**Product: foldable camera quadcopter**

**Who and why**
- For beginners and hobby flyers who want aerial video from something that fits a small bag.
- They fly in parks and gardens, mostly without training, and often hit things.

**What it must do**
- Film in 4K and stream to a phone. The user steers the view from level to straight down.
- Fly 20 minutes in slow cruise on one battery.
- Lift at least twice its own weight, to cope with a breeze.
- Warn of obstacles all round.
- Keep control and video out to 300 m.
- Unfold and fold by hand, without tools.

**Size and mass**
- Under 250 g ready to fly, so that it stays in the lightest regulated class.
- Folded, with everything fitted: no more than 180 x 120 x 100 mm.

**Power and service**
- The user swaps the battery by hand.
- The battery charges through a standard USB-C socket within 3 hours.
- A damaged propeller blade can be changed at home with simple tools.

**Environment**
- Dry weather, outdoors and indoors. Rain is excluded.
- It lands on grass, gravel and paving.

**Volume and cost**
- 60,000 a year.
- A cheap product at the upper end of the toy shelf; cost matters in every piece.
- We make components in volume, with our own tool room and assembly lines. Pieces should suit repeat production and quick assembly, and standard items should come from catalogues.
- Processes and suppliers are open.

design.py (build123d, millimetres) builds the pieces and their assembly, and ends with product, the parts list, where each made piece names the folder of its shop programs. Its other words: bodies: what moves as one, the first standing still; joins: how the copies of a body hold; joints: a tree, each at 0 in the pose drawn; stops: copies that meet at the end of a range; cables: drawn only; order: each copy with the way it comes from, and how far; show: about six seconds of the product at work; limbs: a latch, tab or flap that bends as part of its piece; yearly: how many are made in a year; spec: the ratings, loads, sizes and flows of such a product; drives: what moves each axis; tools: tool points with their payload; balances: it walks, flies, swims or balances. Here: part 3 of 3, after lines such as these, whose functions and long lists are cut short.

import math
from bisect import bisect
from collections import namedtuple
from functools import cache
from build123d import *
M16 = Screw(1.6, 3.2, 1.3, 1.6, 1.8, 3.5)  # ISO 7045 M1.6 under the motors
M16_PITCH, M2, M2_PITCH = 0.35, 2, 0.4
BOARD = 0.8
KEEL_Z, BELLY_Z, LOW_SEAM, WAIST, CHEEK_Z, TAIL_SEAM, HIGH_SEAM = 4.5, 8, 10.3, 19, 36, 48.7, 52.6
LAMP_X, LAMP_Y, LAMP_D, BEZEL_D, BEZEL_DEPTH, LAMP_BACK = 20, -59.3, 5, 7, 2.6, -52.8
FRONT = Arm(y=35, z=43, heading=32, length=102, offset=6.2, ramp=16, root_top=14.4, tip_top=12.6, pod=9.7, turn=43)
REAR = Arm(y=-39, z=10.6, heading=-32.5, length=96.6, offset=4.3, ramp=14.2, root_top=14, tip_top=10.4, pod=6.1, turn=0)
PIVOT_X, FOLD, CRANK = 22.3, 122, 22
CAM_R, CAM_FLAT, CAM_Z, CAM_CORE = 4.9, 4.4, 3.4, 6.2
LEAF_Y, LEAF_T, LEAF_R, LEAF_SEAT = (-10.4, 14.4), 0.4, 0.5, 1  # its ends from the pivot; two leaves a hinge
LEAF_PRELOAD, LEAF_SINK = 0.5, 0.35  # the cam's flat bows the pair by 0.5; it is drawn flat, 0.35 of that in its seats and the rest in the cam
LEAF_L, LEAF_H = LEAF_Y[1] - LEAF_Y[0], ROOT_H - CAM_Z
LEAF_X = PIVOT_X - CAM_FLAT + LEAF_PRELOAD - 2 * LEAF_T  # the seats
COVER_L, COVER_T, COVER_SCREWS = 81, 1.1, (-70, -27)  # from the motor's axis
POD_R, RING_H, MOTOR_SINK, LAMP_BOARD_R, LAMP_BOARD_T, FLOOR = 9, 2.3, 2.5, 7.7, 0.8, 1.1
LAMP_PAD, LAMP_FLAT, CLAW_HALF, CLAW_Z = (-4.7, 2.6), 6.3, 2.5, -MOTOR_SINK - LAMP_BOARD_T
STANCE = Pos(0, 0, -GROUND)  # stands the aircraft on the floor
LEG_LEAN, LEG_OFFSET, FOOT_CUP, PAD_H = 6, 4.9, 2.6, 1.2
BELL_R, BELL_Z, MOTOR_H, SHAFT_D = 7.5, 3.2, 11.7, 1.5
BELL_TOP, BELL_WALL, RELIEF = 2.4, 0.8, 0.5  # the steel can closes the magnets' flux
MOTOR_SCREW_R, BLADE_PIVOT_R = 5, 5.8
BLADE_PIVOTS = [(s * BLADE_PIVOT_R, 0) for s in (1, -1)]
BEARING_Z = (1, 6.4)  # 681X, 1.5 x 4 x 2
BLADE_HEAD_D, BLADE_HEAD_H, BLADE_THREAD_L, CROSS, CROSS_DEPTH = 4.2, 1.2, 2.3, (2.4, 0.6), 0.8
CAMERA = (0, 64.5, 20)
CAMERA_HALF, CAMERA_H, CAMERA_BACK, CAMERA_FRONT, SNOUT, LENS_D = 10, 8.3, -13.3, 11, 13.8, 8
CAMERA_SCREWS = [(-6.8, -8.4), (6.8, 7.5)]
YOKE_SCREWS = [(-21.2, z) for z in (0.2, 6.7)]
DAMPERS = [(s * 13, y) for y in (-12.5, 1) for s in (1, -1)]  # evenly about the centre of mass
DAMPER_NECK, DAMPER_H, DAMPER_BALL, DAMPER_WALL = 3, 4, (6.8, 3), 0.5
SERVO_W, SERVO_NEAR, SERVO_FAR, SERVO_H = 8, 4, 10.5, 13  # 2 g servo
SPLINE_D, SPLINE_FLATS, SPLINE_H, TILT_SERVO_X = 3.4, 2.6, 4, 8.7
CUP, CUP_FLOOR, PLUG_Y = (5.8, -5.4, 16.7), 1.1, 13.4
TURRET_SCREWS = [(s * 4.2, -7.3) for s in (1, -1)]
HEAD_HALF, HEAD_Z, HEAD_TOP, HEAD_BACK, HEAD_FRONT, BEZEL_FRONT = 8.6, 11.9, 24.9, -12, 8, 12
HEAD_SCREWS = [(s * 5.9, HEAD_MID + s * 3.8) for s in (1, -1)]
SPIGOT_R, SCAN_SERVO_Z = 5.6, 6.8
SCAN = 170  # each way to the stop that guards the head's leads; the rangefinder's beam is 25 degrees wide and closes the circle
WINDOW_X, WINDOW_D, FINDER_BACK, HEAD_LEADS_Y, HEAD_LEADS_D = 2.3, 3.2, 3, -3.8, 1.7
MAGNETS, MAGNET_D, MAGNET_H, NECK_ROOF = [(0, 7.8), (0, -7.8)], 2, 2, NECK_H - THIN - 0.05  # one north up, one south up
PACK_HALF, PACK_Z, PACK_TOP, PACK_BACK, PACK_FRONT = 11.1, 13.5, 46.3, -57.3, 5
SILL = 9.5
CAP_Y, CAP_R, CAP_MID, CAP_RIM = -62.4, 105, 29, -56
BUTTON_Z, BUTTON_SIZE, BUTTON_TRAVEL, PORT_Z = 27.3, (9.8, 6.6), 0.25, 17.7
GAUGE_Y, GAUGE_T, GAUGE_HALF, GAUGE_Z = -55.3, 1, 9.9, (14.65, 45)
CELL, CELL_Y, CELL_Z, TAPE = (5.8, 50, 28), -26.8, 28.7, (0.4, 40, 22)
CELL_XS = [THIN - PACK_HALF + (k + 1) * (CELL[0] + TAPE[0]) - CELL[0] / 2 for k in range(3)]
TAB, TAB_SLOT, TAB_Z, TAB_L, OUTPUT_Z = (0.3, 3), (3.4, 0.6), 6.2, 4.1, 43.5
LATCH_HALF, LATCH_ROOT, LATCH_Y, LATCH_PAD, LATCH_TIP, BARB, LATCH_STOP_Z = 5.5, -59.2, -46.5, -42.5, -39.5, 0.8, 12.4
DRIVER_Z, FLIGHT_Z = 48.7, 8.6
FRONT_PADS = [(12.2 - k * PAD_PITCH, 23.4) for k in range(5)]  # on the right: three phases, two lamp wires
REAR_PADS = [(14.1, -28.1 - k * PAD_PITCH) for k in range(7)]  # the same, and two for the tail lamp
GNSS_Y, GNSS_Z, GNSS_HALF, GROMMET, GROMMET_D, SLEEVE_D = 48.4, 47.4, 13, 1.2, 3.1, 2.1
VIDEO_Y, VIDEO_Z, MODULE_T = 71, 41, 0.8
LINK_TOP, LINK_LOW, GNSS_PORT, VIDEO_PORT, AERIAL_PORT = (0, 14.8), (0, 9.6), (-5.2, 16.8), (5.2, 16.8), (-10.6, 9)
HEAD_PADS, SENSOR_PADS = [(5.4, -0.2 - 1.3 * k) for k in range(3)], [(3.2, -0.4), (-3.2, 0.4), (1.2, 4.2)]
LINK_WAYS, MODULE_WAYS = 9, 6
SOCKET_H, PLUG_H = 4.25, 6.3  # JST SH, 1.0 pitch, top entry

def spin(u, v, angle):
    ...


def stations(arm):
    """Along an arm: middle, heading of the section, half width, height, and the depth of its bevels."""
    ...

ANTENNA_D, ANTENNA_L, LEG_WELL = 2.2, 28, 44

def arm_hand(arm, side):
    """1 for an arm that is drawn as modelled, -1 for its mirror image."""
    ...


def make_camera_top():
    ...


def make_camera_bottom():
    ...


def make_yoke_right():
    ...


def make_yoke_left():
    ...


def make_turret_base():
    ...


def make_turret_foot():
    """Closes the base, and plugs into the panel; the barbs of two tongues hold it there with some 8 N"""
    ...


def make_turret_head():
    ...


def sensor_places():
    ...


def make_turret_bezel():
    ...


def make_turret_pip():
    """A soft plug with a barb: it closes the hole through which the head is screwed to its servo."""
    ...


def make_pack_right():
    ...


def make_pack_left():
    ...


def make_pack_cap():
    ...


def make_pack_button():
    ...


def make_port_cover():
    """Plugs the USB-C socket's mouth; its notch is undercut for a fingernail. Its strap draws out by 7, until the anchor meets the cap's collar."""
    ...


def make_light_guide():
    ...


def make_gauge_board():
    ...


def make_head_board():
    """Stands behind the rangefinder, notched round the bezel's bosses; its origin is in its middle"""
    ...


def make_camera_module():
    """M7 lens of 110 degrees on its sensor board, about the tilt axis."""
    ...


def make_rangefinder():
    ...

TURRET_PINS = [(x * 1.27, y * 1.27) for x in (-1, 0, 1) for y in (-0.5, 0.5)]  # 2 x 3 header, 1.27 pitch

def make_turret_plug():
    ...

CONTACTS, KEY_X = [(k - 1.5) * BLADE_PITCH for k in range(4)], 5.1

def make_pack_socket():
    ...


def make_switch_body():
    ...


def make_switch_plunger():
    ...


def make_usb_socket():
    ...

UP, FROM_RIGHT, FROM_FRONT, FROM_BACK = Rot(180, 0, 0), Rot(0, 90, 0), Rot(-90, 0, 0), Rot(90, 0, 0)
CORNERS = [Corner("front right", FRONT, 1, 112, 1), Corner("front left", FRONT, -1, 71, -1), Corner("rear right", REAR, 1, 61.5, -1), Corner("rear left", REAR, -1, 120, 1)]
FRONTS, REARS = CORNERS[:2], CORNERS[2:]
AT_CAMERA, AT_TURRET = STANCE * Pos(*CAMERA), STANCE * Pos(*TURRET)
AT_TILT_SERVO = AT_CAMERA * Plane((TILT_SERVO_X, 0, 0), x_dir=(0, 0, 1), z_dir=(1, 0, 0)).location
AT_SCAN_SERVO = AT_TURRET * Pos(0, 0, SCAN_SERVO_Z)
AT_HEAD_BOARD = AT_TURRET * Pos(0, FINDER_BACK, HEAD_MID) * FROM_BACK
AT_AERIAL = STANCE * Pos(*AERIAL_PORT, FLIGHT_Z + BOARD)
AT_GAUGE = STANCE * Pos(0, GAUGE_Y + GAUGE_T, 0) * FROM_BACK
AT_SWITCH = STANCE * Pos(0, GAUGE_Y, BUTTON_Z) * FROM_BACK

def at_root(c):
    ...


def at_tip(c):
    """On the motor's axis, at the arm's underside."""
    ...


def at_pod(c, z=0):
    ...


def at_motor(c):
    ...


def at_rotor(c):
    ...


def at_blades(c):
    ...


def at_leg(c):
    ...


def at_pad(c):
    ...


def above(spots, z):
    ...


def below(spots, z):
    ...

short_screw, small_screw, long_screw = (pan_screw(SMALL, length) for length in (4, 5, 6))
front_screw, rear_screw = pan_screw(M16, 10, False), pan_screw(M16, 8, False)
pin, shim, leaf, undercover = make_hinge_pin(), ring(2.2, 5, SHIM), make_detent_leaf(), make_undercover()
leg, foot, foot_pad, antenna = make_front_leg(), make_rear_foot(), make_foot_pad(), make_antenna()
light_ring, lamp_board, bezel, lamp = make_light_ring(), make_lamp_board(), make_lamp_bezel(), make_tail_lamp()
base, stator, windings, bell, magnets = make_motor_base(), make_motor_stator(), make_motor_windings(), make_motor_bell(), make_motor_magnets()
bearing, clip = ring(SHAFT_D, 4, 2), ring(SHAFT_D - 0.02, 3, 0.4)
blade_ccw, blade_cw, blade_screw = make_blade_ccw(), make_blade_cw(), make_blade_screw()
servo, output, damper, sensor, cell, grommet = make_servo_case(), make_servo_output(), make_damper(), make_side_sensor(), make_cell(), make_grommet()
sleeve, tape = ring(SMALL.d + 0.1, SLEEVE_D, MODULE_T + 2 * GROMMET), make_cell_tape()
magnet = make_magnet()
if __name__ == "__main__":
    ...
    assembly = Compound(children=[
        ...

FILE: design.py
        *[STANCE * Pos(c.side * (x - LEAF_SINK), c.arm.y + sum(LEAF_Y) / 2, c.arm.z + CAM_Z + LEAF_H / 2) * Rot(0, c.side * 90, 0) * leaf for x in (LEAF_X + LEAF_T, LEAF_X) for c in CORNERS],  # Detent leaf
        *[at_tip(c) * undercover for c in CORNERS],  # Undercover
        *[at_tip(c) * Pos(x, 0, 0.1) * UP * small_screw for c in CORNERS for x in COVER_SCREWS],  # Undercover screw
        *[at_leg(c) * leg for c in FRONTS],  # Front leg
        *[at_leg(c) * Pos(0, 0, -LEG_WELL) * antenna for c in FRONTS],  # Antenna
        *[at_pod(c) * foot for c in REARS],  # Rear foot
        *[at_pad(c) * foot_pad for c in CORNERS],  # Foot pad
        *[at_pod(c, -COVER_T) * Pos(0, s * MOTOR_SCREW_R) * UP * front_screw for c in FRONTS for s in (1, -1)],  # Front motor screw
        *[at_pod(c, -FOOT_CUP) * Pos(0, s * MOTOR_SCREW_R) * UP * rear_screw for c in REARS for s in (1, -1)],  # Rear motor screw
        *[at_motor(c) * Pos(0, 0, -LAMP_BOARD_T) * lamp_board for c in CORNERS],  # Lamp board
        *[at_pod(c, c.arm.pod) * light_ring for c in CORNERS],  # Light ring
        *[at_motor(c) * base for c in CORNERS],  # Motor base
        *[at_motor(c) * stator for c in CORNERS],  # Motor stator
        *[at_motor(c) * windings for c in CORNERS],  # Motor windings
        *[at_motor(c) * Pos(0, 0, z) * bearing for c in CORNERS for z in BEARING_Z],  # Motor bearing
        *[at_rotor(c) * bell for c in CORNERS],  # Motor bell
        *[at_rotor(c) * magnets for c in CORNERS],  # Motor magnets
        *[at_rotor(c) * Pos(0, 0, BEARING_Z[0] - 0.45) * clip for c in CORNERS],  # Motor clip
        *[place * blade_ccw for c in CORNERS if c.way > 0 for place in at_blades(c)],  # Blade A
        *[place * blade_cw for c in CORNERS if c.way < 0 for place in at_blades(c)],  # Blade B
        *[place * blade_screw for c in CORNERS for place in at_blades(c)],  # Blade screw
        AT_CAMERA * make_yoke_right(),  # Yoke right-1
        AT_CAMERA * make_yoke_left(),  # Yoke left-1
        *[AT_CAMERA * Pos(1.2, y, z) * FROM_RIGHT * small_screw for y, z in YOKE_SCREWS],  # Yoke screw
        *[STANCE * Pos(x, CAMERA[1] + y, CHEEK_Z - DAMPER_H / 2) * damper for x, y in DAMPERS],  # Damper
        AT_CAMERA * make_camera_top(),  # Camera top-1
        AT_CAMERA * make_camera_bottom(),  # Camera bottom-1
        AT_CAMERA * make_camera_module(),  # Camera module-1
        *[AT_CAMERA * place * small_screw for place in below(CAMERA_SCREWS, -1.2)],  # Camera screw
        AT_TILT_SERVO * servo,  # Tilt servo-1
        AT_TILT_SERVO * output,  # Tilt servo output-1
        AT_TILT_SERVO * Pos(0, 0, SPLINE_H + 2) * small_screw,  # Servo screw-1
        AT_TURRET * make_turret_base(),  # Turret base-1
        *[AT_TURRET * place * magnet for place in above(MAGNETS, NECK_ROOF - MAGNET_H)],  # Index magnet
        AT_TURRET * make_turret_foot(),  # Turret foot-1
        *[AT_TURRET * place * small_screw for place in below(TURRET_SCREWS, 1.3)],  # Turret screw
        AT_TURRET * Pos(0, PLUG_Y, SCAN_SERVO_Z - SERVO_H - CUP_FLOOR) * make_turret_plug(),  # Turret plug-1
        AT_SCAN_SERVO * servo,  # Scan servo-1
        AT_SCAN_SERVO * output,  # Scan servo output-1
        AT_TURRET * Pos(0, 0, HEAD_Z + 0.8) * small_screw,  # Servo screw-2
        AT_TURRET * make_turret_head(),  # Turret head-1
        AT_TURRET * make_turret_bezel(),  # Turret bezel-1
        *[AT_TURRET * Pos(x, HEAD_FRONT + 1.6, z) * FROM_FRONT * small_screw for x, z in HEAD_SCREWS],  # Bezel screw
        AT_HEAD_BOARD * make_head_board(),  # Head board-1

        AT_TURRET * make_rangefinder(),  # Rangefinder-1
        *[AT_TURRET * place * sensor for place in sensor_places()],  # Side sensor
        AT_TURRET * Pos(0, 0, HEAD_TOP + 0.1) * make_turret_pip(),  # Turret pip-1
        STANCE * make_pack_right(),  # Pack right-1
        STANCE * make_pack_left(),  # Pack left-1
        STANCE * make_pack_cap(),  # Pack cap-1
        STANCE * make_pack_button(),  # Pack button-1
        STANCE * make_port_cover(),  # Port cover-1
        STANCE * make_light_guide(),  # Light guide-1
        STANCE * make_pack_socket(),  # Pack socket-1
        *[STANCE * Pos(x, CELL_Y, CELL_Z) * cell for x in CELL_XS],  # Cell
        *[STANCE * Pos(x - (CELL[0] + TAPE[0]) / 2, CELL_Y, CELL_Z) * tape for x in CELL_XS],  # Cell tape
        AT_GAUGE * make_gauge_board(),  # Gauge board-1
        AT_SWITCH * make_switch_body(),  # Switch-1
        AT_SWITCH * make_switch_plunger(),  # Switch plunger-1
        STANCE * Pos(0, GAUGE_Y, PORT_Z) * FROM_BACK * make_usb_socket(),  # Charging socket-1
    ])


# ================================================================ the product
GREY, BLACK = "#8f9092 plastic", "#242426 plastic"
MOTOR = "brushless outrunner motor 1205, 2200 KV, 1.3 ohm, 11.4 V 3.5 A, magnets N45SH, shaft 1.5"
TILT_SERVO, SCAN_SERVO = "sub-micro servo 2 g, 5 V, 120 deg, 0.03 N m", "sub-micro servo 2 g, 5 V, continuous rotation, 0.03 N m"
GNSS, VIDEO = "GNSS and compass module 26 x 26 with patch 18 x 18 x 2, 5 V 0.2 W, on grommets", "4K Wi-Fi video module, 5 V 1.2 W"
SWITCH = "tactile switch 6 x 6 x 4.3, surface mount, 1.6 N"


def made(name, material, finish):
    return {name: {"folder": name.lower().replace(" ", "_"), "material": material, "finish": finish}}


def bought(name, material, finish, grams, **more):
    return {"bought": name, "material": material, "finish": finish, "grams": grams, **more}


def tapped(spots, d, pitch, mouth, floor):
    return [{"male": False, "d": d, "pitch": pitch, "from": [x, y, mouth], "to": [x, y, floor]} for x, y in spots]


MADE = [("PC-ABS", GREY, ["Middle frame", "Pack right", "Pack left", "Pack cap", "Pack button"]),
        ("ABS", GREY, ["Upper shell", "Top panel", "Belly cover", "Bay floor"]),
        ("PA6-GF30", GREY, ["Front right arm", "Front left arm", "Rear right arm", "Rear left arm", "Undercover", "Front leg", "Rear foot"]),
        ("PA6", "#3a3a3c plastic", ["Blade A", "Blade B"]),  # unfilled, it runs into the thin edges and bends at a strike
        ("ABS", BLACK, ["Yoke right", "Yoke left", "Camera top", "Camera bottom", "Turret base", "Turret foot", "Turret head", "Turret bezel", "Lamp bezel"]),
        ("PC", "#2458f0 plastic", ["Light ring"]), ("PC", "#2e9fd4 plastic", ["Light guide"]), ("PC", "clear", ["Belly lens"]),
        ("rubber NBR", "black rubber", ["Foot pad"]), ("silicone", "black rubber", ["Damper"]), ("TPE", GREY, ["Port cover"]), ("TPE", BLACK, ["Turret pip"]),
        ("stainless spring steel 301", "stainless steel", ["Detent leaf"]), ("bolt steel 23MnB4", "blackened steel", ["Blade screw"]),
        ("FR4", "#151515 plastic", ["Driver board", "Flight board", "Gauge board", "Head board", "Lamp board"])]
SCREWS = {"TAPPING 1.7x6": ["Shell screw", "Belly screw", "Driver board screw"], "TAPPING 1.7x8": ["Flight board screw"],
          "TAPPING 1.4x4": ["Panel screw", "Video board screw"], "TAPPING 1.4x6": ["Grommet screw"],
          "TAPPING 1.4x5": ["Undercover screw", "Yoke screw", "Camera screw", "Servo screw", "Turret screw", "Bezel screw"],
          "ISO7045 M1.6x10": ["Front motor screw"], "ISO7045 M1.6x8": ["Rear motor screw"], "ISO2338 2x16": ["Hinge pin"], "NYLON M2": ["Hinge shim"]}
PIECES = {name: entry for material, finish, names in MADE for piece in names for name, entry in made(piece, material, finish).items()}
PIECES |= {name: {"bought": size} for size, names in SCREWS.items() for name in names}
PIECES["Detent leaf"]["flexible"] = True
PIECES["Blade screw"]["threads"] = [{"male": True, "d": M2, "pitch": M2_PITCH, "from": [0, 0, -M2_PITCH], "to": [0, 0, -BLADE_THREAD_L]}]
PIECES |= {
    "Motor base": bought(MOTOR, "aluminium 7075", "aluminium", 0.4, threads=tapped([(0, s * MOTOR_SCREW_R) for s in (1, -1)], M16.d, M16_PITCH, 0, 2.4)),
    "Motor stator": bought(MOTOR, "electrical steel", "dark steel", 1.7),
    "Motor windings": bought(MOTOR, "copper", "copper", 1.5),
    "Motor bearing": bought(MOTOR, "bearing steel", "steel", 0.14),
    "Motor bell": bought(MOTOR, "aluminium and steel", "aluminium", 2.5, threads=tapped(BLADE_PIVOTS, M2, M2_PITCH, MOTOR_H - RELIEF, MOTOR_H - BELL_TOP)),
    "Motor magnets": bought(MOTOR, "neodymium", "nickel", 0.7),
    "Motor clip": bought(MOTOR, "spring steel", "blackened steel", 0.02),
    "Tilt servo": bought(TILT_SERVO, "ABS", "#30343c plastic", 1.9), "Tilt servo output": bought(TILT_SERVO, "acetal (POM)", "white plastic", 0.1),
    "Scan servo": bought(SCAN_SERVO, "ABS", "#30343c plastic", 1.9), "Scan servo output": bought(SCAN_SERVO, "acetal (POM)", "white plastic", 0.1),
    "Camera module": bought("4K camera module, M7 lens, 110 deg, 3.3 V 0.3 W", "ABS and glass", "black plastic", 1.5),
    "Downward camera": bought("optical flow camera module 7 x 7, 3.3 V", "ABS and glass", "black plastic", 0.3),
    "Rangefinder": bought("laser time-of-flight ranging module, class 1, I2C, 3.3 V 0.1 W", "ABS and glass", "#301418 plastic", 1),
    "Side sensor": bought("infrared reflective sensor 2.2 mm, three leads", "epoxy", "black plastic", 0.03),
    "Index magnet": bought("disc magnet 2 x 2, N42", "neodymium", "nickel", 0.05),
    "Antenna socket": bought("U.FL receptacle, surface mount", "brass", "brass", 0.02), "Antenna plug": bought("U.FL plug for 0.8 mm coax", "brass", "brass", 0.05),
    "Positioning board": bought(GNSS, "FR4", "#1c2430 plastic", 2.5), "Patch antenna": bought(GNSS, "ceramic", "#d9b9a3 paint", 2.8),
    "Grommet": bought(GNSS, "silicone", "black rubber", 0.04), "Grommet sleeve": bought(GNSS, "brass", "brass", 0.045),
    "Video board": bought(VIDEO, "FR4", "#1d4a8a plastic", 2.2), "Heat spreader": bought(VIDEO, "aluminium 6063-T6", "aluminium", 1.2),
    "Antenna": bought("2.4 GHz sleeve antenna 2.2 x 28 on 0.8 mm coax", "brass", "brass", 0.5),
    "Tail lamp": bought("white LED 5 mm, flat top, without flange, 3 V 20 mA", "epoxy", "white plastic", 0.2),
    "Cell": bought("lithium polymer pouch cell 582850, high voltage, 3.8 V 800 mAh 25 C", "lithium polymer", "aluminium", 18),
    "Cell tape": bought("double-sided foam tape 0.4 x 40 x 22", "foam", "black rubber", 0.06),
    "Battery blades": bought("battery blade connector, keyed, 4 blades, 2.5 pitch, 7 A a blade, board mount", "PBT and brass", "black plastic", 0.9),
    "Pack socket": bought("battery blade receptacle, keyed, 4 ways, 2.5 pitch, 7 A a way", "PBT and brass", "black plastic", 0.5),
    "Turret plug": bought("pin header 2 x 3, 1.27 pitch", "PBT and brass", "black plastic", 0.1),
    "Turret socket": bought("pin socket 2 x 3, 1.27 pitch, low profile", "PBT and brass", "black plastic", 0.1),
    "Link socket": bought("JST SH socket BM09B, 9 ways", "PA6", "ivory plastic", 0.15), "Link plug": bought("JST SH plug SHR-09V, 9 ways", "PA6", "white plastic", 0.1),
    "Module socket": bought("JST SH socket BM06B, 6 ways", "PA6", "ivory plastic", 0.12), "Module plug": bought("JST SH plug SHR-06V, 6 ways", "PA6", "white plastic", 0.08),
    "Switch": bought(SWITCH, "PA6", "black plastic", 0.25), "Switch plunger": bought(SWITCH, "acetal (POM)", "grey plastic", 0.025),
    "Charging socket": bought("USB-C receptacle, vertical, with four shell legs, 5 V 3 A", "stainless steel 304", "stainless steel", 0.5),
}


def copies(name, *numbers):
    return [f"{name}-{n}" for n in numbers]


def first(*names):
    return [f"{name}-1" for name in names]


def put(names, way=None, travel=30):
    step = {"put": [names] if isinstance(names, str) else names}
    return step | ({"from": [round(v, 4) for v in way], "travel": travel} if way else {})


def group(name, *steps):
    return {"group": name, "steps": list(steps)}


def spot(place, *point):
    return [round(v, 3) for v in (place * Pos(*point)).position]


def heading(place, *way):
    return [round(v, 4) for v in (Location((0, 0, 0), place.orientation) * Pos(*way)).position]


TOP, UNDER, RIGHT, LEFT, AHEAD, BEHIND = (0, 0, 1), (0, 0, -1), (1, 0, 0), (-1, 0, 0), (0, 1, 0), (0, -1, 0)
FOUR = (1, 2, 3, 4)
BLADE_SWING = (-130.5, 138)  # toward the trailing and the leading edge, until it meets the other blade's eye or screw
BODIES, JOINTS, STOPS, DRIVES, ARM_STEPS, BLADES = {"frame": ["Middle frame-1"]}, [], [], [], [], []
JOINS = [[f"Hinge pin-{n}", "Middle frame-1", "press"] for n in FOUR]  # a light fit; the covers shut the pins in
STOW_BAR, STOW_INNER, STOW_OUTER = 45, 53, 122  # both blades are laid back along their arm before it folds


def stowed(c):
    """Joint values of a rotor and its blades, ready for folding."""
    out = 1 if c.arm is REAR else -1  # the way round that leads away from the body
    turn = (at_root(c).orientation.Z - c.side * out * STOW_BAR - c.angle + 180) % 360 - 180
    outer, inner = (1, 2) if abs(turn) <= 90 else (2, 1)
    return {f"{c.name} rotor": round(c.way * ((turn + 90) % 180 - 90), 1),
            f"{c.name} blade {outer}": -c.way * c.side * out * STOW_OUTER, f"{c.name} blade {inner}": c.way * c.side * out * STOW_INNER}


for n, c in enumerate(CORNERS, 1):
    arm_body_name, rotor, fold, arm_copy = f"{c.name} arm", f"{c.name} bell", f"{c.name} fold", f"{c.name.capitalize()} arm-1"
    twice, m = (2 * n - 1, 2 * n), n if c.arm is FRONT else n - 2
    stand = f"Front leg-{m}" if c.arm is FRONT else f"Rear foot-{m}"
    motor_screws = copies("Front motor screw" if c.arm is FRONT else "Rear motor screw", 2 * m - 1, 2 * m)
    fixed = [f"Motor {part}-{n}" for part in ("base", "stator", "windings")] + copies("Motor bearing", *twice)
    turning = [f"Motor {part}-{n}" for part in ("bell", "magnets", "clip")]
    BODIES[arm_body_name] = [arm_copy, stand, *motor_screws, *fixed, *copies("Undercover screw", *twice), *copies("Antenna", *[n][:c.arm is FRONT]),
                             *[f"{name}-{n}" for name in ("Undercover", "Foot pad", "Lamp board", "Light ring")]]
    BODIES[rotor] = turning + copies("Blade screw", *twice)
    JOINS.append([f"Foot pad-{n}", stand, "press"])
    after = stowed(c)
    if c.arm is FRONT:  # its leg sweeps through the place of the open rear arm
        after |= stowed(REARS[m - 1]) | {f"{REARS[m - 1].name} fold": FOLD}
        JOINS.append([f"Antenna-{n}", stand, "glue"])
    JOINTS += [{"name": fold, "type": "hinge", "on": "frame", "moves": arm_body_name, "at": spot(at_root(c)), "axis": [0, 0, -arm_hand(c.arm, c.side)],
                "range": [0, FOLD], "after": after, "holds_by": [f"Detent leaf-{n}", arm_copy], "lifted": True},
               {"name": f"{c.name} rotor", "type": "hinge", "on": arm_body_name, "moves": rotor, "at": spot(at_motor(c)), "axis": [0, 0, c.way]}]
    STOPS += [{"joint": fold, "at": end, "between": [arm_copy, "Middle frame-1"]} for end in (0, FOLD)]
    # 2200 KV gives 4.3 mN m an ampere: 1.6 A for good in the blades' wash, 3.5 A at the peak. The hover takes 4.6 mN m at 8,700 rpm, which is 1.15 A
    # and 2.1 W lost in the motor. 13,000 rpm lift 2.2 times the weight, and take 10.3 mN m and 9.8 V with the drop in bridge and wires.
    DRIVES.append({"joint": f"{c.name} rotor", "by": [f"Motor stator-{n}", f"Motor bell-{n}"], "rated": 0.007, "peak": 0.015, "speed": 78000, "brake": False})
    for k, place in enumerate(at_blades(c)):
        blade, name = f"Blade {'A' if c.way > 0 else 'B'}-{2 * (c.arm is REAR) + k + 1}", f"{c.name} blade {k + 1}"
        BODIES[name] = [blade]
        BLADES.append(blade)
        JOINTS.append({"name": name, "type": "hinge", "on": rotor, "moves": name, "at": spot(place), "axis": [0, 0, c.way], "range": list(BLADE_SWING), "holds_by": "load"})
    leg_way = heading(at_leg(c), 0, 0, 1) if c.arm is FRONT else TOP
    ARM_STEPS.append([group(f"{c.name} stand", put(stand), *[put(f"Antenna-{n}", leg_way, 50)][:c.arm is FRONT], put(f"Foot pad-{n}", [-v for v in leg_way], 8)),
                      group(f"{c.name} lamp", put(f"Light ring-{n}"), put(f"Lamp board-{n}", heading(at_pod(c), 0, 1, 0), 20)),
                      put(arm_copy), put(f"@{c.name} lamp", TOP, 10), put(fixed + turning, TOP, 15),
                      put(f"@{c.name} stand", UNDER, 10), put(motor_screws, UNDER, 12), put(f"Undercover-{n}", UNDER, 8), put(copies("Undercover screw", *twice), UNDER, 8)])

BODIES["camera"] = first("Camera top", "Camera bottom", "Camera module", "Tilt servo") + copies("Camera screw", 1, 2)
BODIES["turret head"] = first("Turret head", "Turret bezel", "Head board", "Rangefinder", "Turret pip", "Scan servo output") + ["Servo screw-2"] + copies("Bezel screw", 1, 2) + copies("Side sensor", 1, 2, 3)
BODIES["pack"] = first("Pack right", "Pack left", "Pack cap", "Port cover", "Light guide", "Pack socket", "Gauge board", "Switch", "Charging socket") + copies("Cell", 1, 2, 3) + copies("Cell tape", 1, 2, 3)
BODIES["button"] = first("Pack button", "Switch plunger")
LATCH_LIFT = 5  # the barb rises 1.1, at 1.2 % of strain
JOINTS += [{"name": "tilt", "type": "hinge", "on": "frame", "moves": "camera", "at": spot(AT_CAMERA), "axis": [-1, 0, 0], "range": [0, 90]},
           {"name": "scan", "type": "hinge", "on": "frame", "moves": "turret head", "at": spot(AT_TURRET), "axis": [0, 0, 1], "range": [-SCAN, SCAN]},
           {"name": "battery", "type": "slide", "on": "frame", "moves": "pack", "at": spot(STANCE, 0, CAP_RIM, CAP_MID), "axis": [0, -1, 0], "range": [0, 70], "comes_out": True, "after": {"latch": LATCH_LIFT}},
           {"name": "power", "type": "slide", "on": "pack", "moves": "button", "at": spot(STANCE, 0, CAP_Y, BUTTON_Z), "axis": [0, 1, 0], "range": [0, BUTTON_TRAVEL]}]
STOPS.append({"joint": "battery", "at": 0, "between": ["Pack right-1", "Middle frame-1"]})
STOPS += [{"joint": "scan", "at": end, "between": first("Turret head", "Turret base")} for end in (-SCAN, SCAN)]
DRIVES += [{"joint": "tilt", "by": first("Tilt servo", "Tilt servo output"), "rated": 0.015, "peak": 0.03, "speed": 60, "brake": False},
           {"joint": "scan", "by": first("Scan servo", "Scan servo output"), "rated": 0.015, "peak": 0.03, "speed": 300, "brake": False}]
JOINS += [[*first(a, b), how] for a, b, how in [
    ("Battery blades", "Driver board", "solder"), ("Turret socket", "Driver board", "solder"), ("Link socket", "Driver board", "solder"),
    ("Downward camera", "Flight board", "solder"), ("Antenna socket", "Flight board", "solder"), ("Antenna plug", "Antenna socket", "press"), ("Rangefinder", "Head board", "solder"),
    ("Turret foot", "Top panel", "snap"), ("Turret plug", "Turret foot", "glue"), ("Turret pip", "Turret head", "snap"),
    ("Port cover", "Charging socket", "press"), ("Switch", "Gauge board", "solder"), ("Charging socket", "Gauge board", "solder")]]
# The pack is welded ultrasonically; its seams are drawn flat, without their energy directors
JOINS += [[*first(a, b), "weld"] for a, b in (("Pack right", "Pack left"), ("Pack right", "Pack cap"), ("Pack left", "Pack cap"))]
STACK = ["Cell tape-1", "Cell-1", "Cell tape-2", "Cell-2", "Cell tape-3", "Cell-3"]
JOINS += [[a, b, "glue"] for a, b in zip(STACK, ["Pack left-1", *STACK])]
JOINS += [[cell, "Gauge board-1", "solder"] for cell in STACK[1::2]]
JOINS += [["Link socket-2", "Flight board-1", "solder"], *[[f"Side sensor-{n}", "Turret head-1", "glue"] for n in (1, 2, 3)]]
for n in (1, 2):
    JOINS += [[f"Lamp bezel-{n}", "Middle frame-1", "glue"], [f"Tail lamp-{n}", f"Lamp bezel-{n}", "glue"], [f"Module socket-{n}", "Flight board-1", "solder"], [f"Index magnet-{n}", "Turret base-1", "glue"]]
    JOINS += [[f"{name} plug-{n}", f"{name} socket-{n}", "press"] for name in ("Link", "Module")]  # their own friction locks hold them
JOINS += [[f"Damper-{n}", other, "snap"] for n in FOUR for other in ("Middle frame-1", "Yoke right-1" if n % 2 else "Yoke left-1")]

ORDER = [
    put("Middle frame-1"), put(copies("Hinge pin", 1, 2), TOP, 20), put(copies("Hinge pin", 3, 4), UNDER, 20),
    put(copies("Lamp bezel", 1, 2), BEHIND, 8), put(copies("Tail lamp", 1, 2), BEHIND, 10),
    group("camera", put("Camera bottom-1"), put(first("Tilt servo", "Tilt servo output"), TOP, 15), put("Camera module-1", TOP, 15), put("Camera top-1", TOP, 15), put(copies("Camera screw", 1, 2), UNDER, 15)),
    group("mount", put("@camera"), put("Yoke left-1", LEFT, 20), put("Yoke right-1", RIGHT, 20), put([*copies("Yoke screw", 1, 2), "Servo screw-1"], RIGHT, 25), put(copies("Damper", *FOUR), TOP, 8)),
    put("@mount", UNDER, 30),
    *[group(f"{c.name} arm", *steps) for c, steps in zip(CORNERS, ARM_STEPS)],
    put(copies("Detent leaf", 5, 6), TOP, 12), put(copies("Detent leaf", 1, 2), TOP, 12), put(copies("Hinge shim", 1, 2), TOP, 15), put("@front right arm", TOP, 20), put("@front left arm", TOP, 20),
    put(copies("Detent leaf", 7, 8), UNDER, 15), put(copies("Detent leaf", 3, 4), UNDER, 15), put("@rear right arm", UNDER, 25), put("@rear left arm", UNDER, 25),
    # The leaves' grip keeps the arms on their pins. All are on before the driver board: their wires are soldered from its top, before the roof closes.
    group("driver", put("Driver board-1"), put("Turret socket-1", TOP, 8), put(first("Battery blades", "Link socket"), UNDER, 12), put("Link plug-1", UNDER, 8)),
    put("@driver", TOP, 20), put(copies("Driver board screw", *FOUR), TOP, 12),
    put(first("Video board", "Heat spreader"), TOP, 20), put(copies("Video board screw", 1, 2), TOP, 20),
    put(first("Positioning board", "Patch antenna") + copies("Grommet", *FOUR) + copies("Grommet sleeve", *FOUR), TOP, 15), put(copies("Grommet screw", *FOUR), TOP, 12),
    group("roof", put("Upper shell-1"), put("Top panel-1", TOP, 10), put(copies("Panel screw", *FOUR), UNDER, 12)),
    put("@roof", TOP, 20), put(copies("Shell screw", *FOUR), UNDER, 45),
    group("flight", put("Flight board-1"), put("Downward camera-1", UNDER, 8), put(["Link socket-2", "Antenna socket-1", *copies("Module socket", 1, 2)], TOP, 8),
          put(["Link plug-2", "Antenna plug-1", *copies("Module plug", 1, 2)], TOP, 8)),
    put("Bay floor-1", UNDER, 30), put("@flight", UNDER, 15), put(copies("Flight board screw", *FOUR), UNDER, 12),
    group("belly", put("Belly cover-1"), put("Belly lens-1", TOP, 10)), put(copies("Hinge shim", 3, 4), UNDER, 8), put("@belly", UNDER, 15), put(copies("Belly screw", *FOUR), UNDER, 15),
    put(BLADES, TOP, 10), put(copies("Blade screw", *range(1, 9)), TOP, 10),
    group("finder", put("Head board-1"), put("Rangefinder-1", AHEAD, 10)), group("base", put("Turret base-1"), put(copies("Index magnet", 1, 2), UNDER, 12)),
    group("turret", put("Turret foot-1"), put("Turret plug-1", UNDER, 8), put(first("Scan servo", "Scan servo output"), TOP, 15), put("@base", TOP, 20),
          put(copies("Turret screw", 1, 2), UNDER, 15), put("Turret head-1", TOP, 10), put("Servo screw-2", TOP, 20), put("Turret pip-1", TOP, 5),
          put("Side sensor-1", RIGHT, 6), put("Side sensor-2", LEFT, 6), put("Side sensor-3", BEHIND, 6), put("@finder", AHEAD, 12), put("Turret bezel-1", AHEAD, 8), put(copies("Bezel screw", 1, 2), AHEAD, 10)),
    put("@turret", TOP, 15),
    group("gauge", put("Gauge board-1"), put(first("Switch", "Switch plunger"), BEHIND, 8), put("Charging socket-1", BEHIND, 8)),
    # The cells' tabs and the socket's wires are soldered to the gauge board on the bench, with both its faces free; the case then closes round them.
    group("core", put("Cell-1"), *[put(layer, RIGHT, 20) for layer in STACK[2:]], put("@gauge", BEHIND, 10)),
    group("cap", put("Pack cap-1"), put(first("Light guide", "Pack button"), AHEAD, 25), {"put": ["Port cover-1"], "path": [[0, -3, 0], [-6, 0, 0], [0, -6, 0]]}),
    group("pack", put("Pack left-1"), put(STACK[0], RIGHT, 20), put("@core", RIGHT, 25), put("Pack socket-1", RIGHT, 20), put("Pack right-1", RIGHT, 20), put("@cap", BEHIND, 25)),
    put("@pack", BEHIND, 75),
]


def lead(d, colour, *runs):
    """A wire through the corners of its runs (body, points), each corner bent to four diameters."""
    corners = [(body, Vector(*p)) for body, points in runs for p in points]
    ways = [(b - a).normalized() for (_, a), (_, b) in zip(corners, corners[1:])]
    through = [(*corners[0], ways[0])]
    for (body, corner), before, after in zip(corners[1:], ways, ways[1:]):
        run = max(4 * d * math.tan(math.radians(before.get_angle(after)) / 2), d / 2)
        through += [(body, corner - before * run, before), (body, corner + after * run, after)]
    through.append((*corners[-1], ways[-1]))
    return {"d": d, "finish": f"{colour} rubber", "through": [[body, [round(v, 2) for v in p], [round(v, 3) for v in way]] for body, p, way in through]}


def arm_leads(c):
    """Three phases, two lamp wires and, in front, the antenna's coax: from the pod along the channel, round the hub, to their boards."""
    arm, hand, body = c.arm, arm_hand(c.arm, c.side), f"{c.name} arm"
    face, elbow, low = arm.pod - MOTOR_SINK, stations(arm)[1][0][0], 0.8 if arm is REAR else 2.5
    pod = lambda x, y, z: spot(at_pod(c), x, hand * y, z)
    beam_at = lambda x, y, z: spot(at_root(c), x, hand * (arm.offset + y), z)
    hub = lambda u, v, z: spot(at_root(c) * Rot(0, 0, hand * CRANK), u, hand * v, z)
    here = lambda *points: [spot(STANCE, c.side * x, y, z) for x, y, z in points]

    def channel(lane, level):
        z = 0.6 + 0.8 * level
        inside = [beam_at(arm.length - 21, lane * 2.15, z + 1), beam_at(elbow + 9, lane * 2.15, z + 1), beam_at(elbow - lane * 0.4, lane * 2.15, z), hub(1.5, lane * 2.6, z)]
        return inside, [hub(-2.4, -2.6, z)][:lane < 0], arm.z + z

    def to_pad(k, z):
        """With a loop for the 5.5 that folding winds onto the hub."""
        if arm is FRONT:
            x, y = 14.6 - 1.1 * k, FRONT_PADS[k][1]
            return here((x, 30, z), (x, 29.6, 35.5), (x, y, 35.5), (*FRONT_PADS[k], 45), (*FRONT_PADS[k], DRIVER_Z + BOARD))
        x, stagger = 13.2 + 0.55 * k, 0.6 * (k % 2)
        return here((x, stagger - 34, z), (x, stagger - 34, 19), (x, stagger - 42, 24), (*REAR_PADS[k], 34), (*REAR_PADS[k], DRIVER_Z + BOARD))

    wires = [(0.7, colour, -4.5, y, face + 3.3, y, lane, level) for colour, y, lane, level in (("black", -0.8, -1, 0), ("red", 0, 1, 0), ("white", 0.8, 1, 1))]
    lamp_ways = ((-1, 1), (1, 2))[::hand]  # a mirrored arm takes the same lamp board, so plus and minus change lanes
    wires += [(0.5, colour, LAMP_PAD[0], lane * LAMP_PAD[1], face, lane * 1.6 + (arm is FRONT and lane < 0), lane, level) for colour, (lane, level) in zip(("red", "black"), lamp_ways)]
    for k, (d, colour, x, y, z, exit_y, lane, level) in enumerate(wires):
        inside, free, height = channel(lane, level)
        yield lead(d, colour, (body, [pod(x, y, z), pod(x, y, low - 0.5), beam_at(arm.length - 10.5, exit_y, low), *inside]), ("frame", free + to_pad(k, height)))
    if arm is FRONT:
        inside, free, height = channel(-1, 2)
        onward = (here((11, 26.5, height), (6.8, 33, 42.3), (6.8, VIDEO_Y - 6, 42.2)) if c.side > 0 else
                  here((10.6, 28.7, height), (10.6, 28.7, 13), (10.6, 22.2, 13), (10.6, 22.2, 27), (10.6, 15.7, 27)) +  # a loop of 30, as the harnesses have
                  [spot(AT_AERIAL, 0, y, 1.6) for y in (6.7, 3.4)])
        yield lead(0.8, "grey", (body, [spot(at_leg(c), 0, 0, z) for z in (ANTENNA_L - LEG_WELL, 4.6)] + [pod(-2, -1, 4.6), beam_at(arm.length - 11, -1.6, 4), *inside]), ("frame", free + onward))


def tail_leads(side):
    for k, (colour, z) in enumerate((("red", WAIST + 1.27), ("black", WAIST - 1.27)), 5):
        points = [(LAMP_X, LAMP_Y + 5, z), (LAMP_X, -51.2, z), (14.8, -51.2, z), (14.8, -44, z + 12), (*REAR_PADS[k], 40), (*REAR_PADS[k], DRIVER_Z + BOARD)]
        yield lead(0.5, colour, ("frame", [spot(STANCE, side * x, y, h) for x, y, h in points]))


def harness(ways, *points):
    """Wires side by side at the plugs' pitch."""
    return [lead(0.6, "red" if k == 0 else "black", ("frame", [spot(STANCE, x + k - (ways - 1) / 2, y, z) for x, y, z in points])) for k in range(ways)]


def down_to(port):
    """A loop in the chin, which lets the flight board come down to be unplugged."""
    return [(port[0], 28.4, 14), (port[0], 22.6, 14), (port[0], 22.6, 21), (*port, 21), (*port, PLUG_TOP)]


def camera_lead(colour, z, *start):
    """Through the hollow trunnion and the yoke, up to the video module."""
    on = lambda *points: [spot(AT_CAMERA, *p) for p in points]
    yoke = on((-13.2, 0, z), (-13.2, -9, z - 1.5), (-12.5, -18, z - 1.5), (z - 2, -18, z - 1.5), (z - 2, -18, 9.5), (z - 2, -23, 9.5), (z - 2, -23, 19.6))
    return lead(0.5, colour, ("camera", on(*start)), ("frame", [*yoke, *[spot(STANCE, z - 5.5, y, 39.6) for y in (56, VIDEO_Y - 7.25)]]))


def on_turret(*points):
    return [spot(AT_TURRET, *p) for p in points]


def to_head_board(u, v):
    return [spot(AT_HEAD_BOARD, u, v, BOARD + height) for height in (1.8, 0)]


# Rails: 11.4 V from the pack (three cells, 2.5 A in the hover, 12 A at the peak) through the gauge board's protection and fuse and the blade
#   connector to the driver board; 5 V 2 A from its step-down converter; 3.3 V from a regulator on each of the two boards.
# Pack: its button wakes the cell monitor, and switches the supply on and off. USB-C charges it with 0.4 A, through the same protection and fuse.
# Motors: a bridge and its controller each on the driver board, three 26 AWG wires through the arm. They have no brake or encoder.
# Ring and tail lamps: driver board, two wires each. Through the turret's plug: 5 V and a pulse to the scan servo, 3.3 V and a serial line to the
#   head board, which reads the rangefinder, the three side sensors and, from the two magnets' field, the head's angle that closes the servo's loop.
# Flight board: 5 V, four throttles, the turret's two signals and the pack's voltage by the nine-way link. It reads its own inertial sensor,
#   barometer and downward camera, the positioning module and the video module by six-way harnesses, and the left antenna by coax and a U.FL plug.
# Camera and tilt servo: video module, through the left trunnion; the right antenna is its own.
PIN_TOP, PLUG_TOP = SCAN_SERVO_Z - SERVO_H - CUP_FLOOR + 4, FLIGHT_Z + BOARD + PLUG_H
CABLES = [cable for c in CORNERS for cable in arm_leads(c)] + [cable for side in (1, -1) for cable in tail_leads(side)]
CABLES += harness(LINK_WAYS, (*LINK_TOP, DRIVER_Z - PLUG_H), (*LINK_TOP, 39.5), *[(0, y, z - drop) for y, z in ((21, 39.5), (6.6, 34.5), (19, 29.5)) for drop in (0, 5)], (*LINK_LOW, 24.5), (*LINK_LOW, PLUG_TOP))
CABLES += harness(MODULE_WAYS, (0, GNSS_Y - GNSS_HALF + 0.1, GNSS_Z - 1.6), (0, 31.5, GNSS_Z - 1.6), *down_to(GNSS_PORT))
CABLES += harness(MODULE_WAYS, (VIDEO_PORT[0], VIDEO_Y - 7.25, 39.6), (VIDEO_PORT[0], 31, 39.6), *down_to(VIDEO_PORT))
CABLES += [camera_lead("black", 0.5, (-4.5, SERVO_NEAR + 1, 0.5), (-6.3, SERVO_NEAR + 1, 0.5), (-7.4, 0, 0.5)), camera_lead("orange", -0.5, (TILT_SERVO_X - SERVO_H, 0, -0.5))]
CABLES += [lead(0.5, colour, ("frame", on_turret((x, PLUG_Y + y, PIN_TOP), (x, PLUG_Y + y, 1.8), (x, SERVO_FAR, 1.8)))) for colour, (x, y) in zip(("orange", "red", "brown"), TURRET_PINS[::2])]
COIL = [spin(5.7 - 0.17 * k, 0, -45 * k) for k in range(10)]  # a loose spiral round the hub, for half a turn each way
COIL_Z = SCAN_SERVO_Z + 0.6  # it lies on the servo, under the stop's teeth
CABLES += [lead(0.3, colour, ("frame", on_turret((x, PLUG_Y + y, PIN_TOP), (x, PLUG_Y + y, 0.5), (5.1, 12, 2 + x / 3), (5.1, 5, COIL_Z + x / 4), *[(*p, COIL_Z + x / 4) for p in COIL])),
                ("turret head", on_turret((x / 3, HEAD_LEADS_Y, COIL_Z + x / 4), (x / 3, HEAD_LEADS_Y, 15)) + to_head_board(*land))) for colour, (x, y), land in zip(("white", "red", "black"), TURRET_PINS[1::2], HEAD_PADS)]
CABLES += [lead(0.5, "black", ("turret head", on_turret(*[spot(place, 0, 0, z) for z in (-3, -5.5)]) + to_head_board(*land))) for place, land in zip(sensor_places(), SENSOR_PADS)]
CABLES += [lead(1.2, "red" if x < 0 else "black", ("pack", [spot(STANCE, x, y, z) for y, z in ((GAUGE_Y, OUTPUT_Z), (-52.7, OUTPUT_Z), (-50.2, 44.2), (-3, 44.2), (PACK_FRONT - 5, OUTPUT_Z))])) for x in CONTACTS]
ROTORS = [f"{c.name} rotor" for c in CORNERS]
STOWED = {joint: value + 2520 * (joint in ROTORS) for c in CORNERS for joint, value in stowed(c).items()}
product = {
    "name": "B10 folding camera quadcopter",
    "yearly": 60000,
    "pieces": PIECES,
    "bodies": BODIES,
    "joins": JOINS,
    "joints": JOINTS,
    "stops": STOPS,
    "limbs": [{"name": "latch", "of": "Pack cap-1", "box": [[-LATCH_HALF - 0.5, LATCH_ROOT + 0.5, BELLY_Z], [LATCH_HALF + 0.5, LATCH_TIP + 0.5, 11.5]],
               "at": spot(STANCE, 0, LATCH_ROOT, SILL + 0.5), "axis": [1, 0, 0], "range": [0, LATCH_LIFT]}],
    "drives": DRIVES,
    "cables": CABLES,
    "tools": [{"on": "Camera module-1", "at": spot(AT_CAMERA, 0, SNOUT, 0), "payload_kg": 0}],
    "balances": True,
    "order": ORDER,
    "show": [{"move": {r: 1080 for r in ROTORS} | {"scan": SCAN, "tilt": 90}, "seconds": 1.5, "steady": True},
             {"move": {r: 2160 for r in ROTORS} | {"scan": -SCAN, "tilt": 30}, "seconds": 1.5, "steady": True},
             {"move": {r: STOWED[r] for r in ROTORS} | {"scan": 0, "tilt": 0}, "seconds": 0.7},
             {"move": STOWED, "seconds": 0.6},
             {"move": {f"{c.name} fold": FOLD for c in REARS}, "seconds": 0.9},
             {"move": {f"{c.name} fold": FOLD for c in FRONTS}, "seconds": 0.9}],
    # The pack's 9.1 Wh give the 20 minutes at 27 W in slow cruise; a still hover takes 29 W, for 19 minutes.
    "spec": {"grams": 240, "volts": 11.4, "watts": 27, "run_hours": 0.33},
}
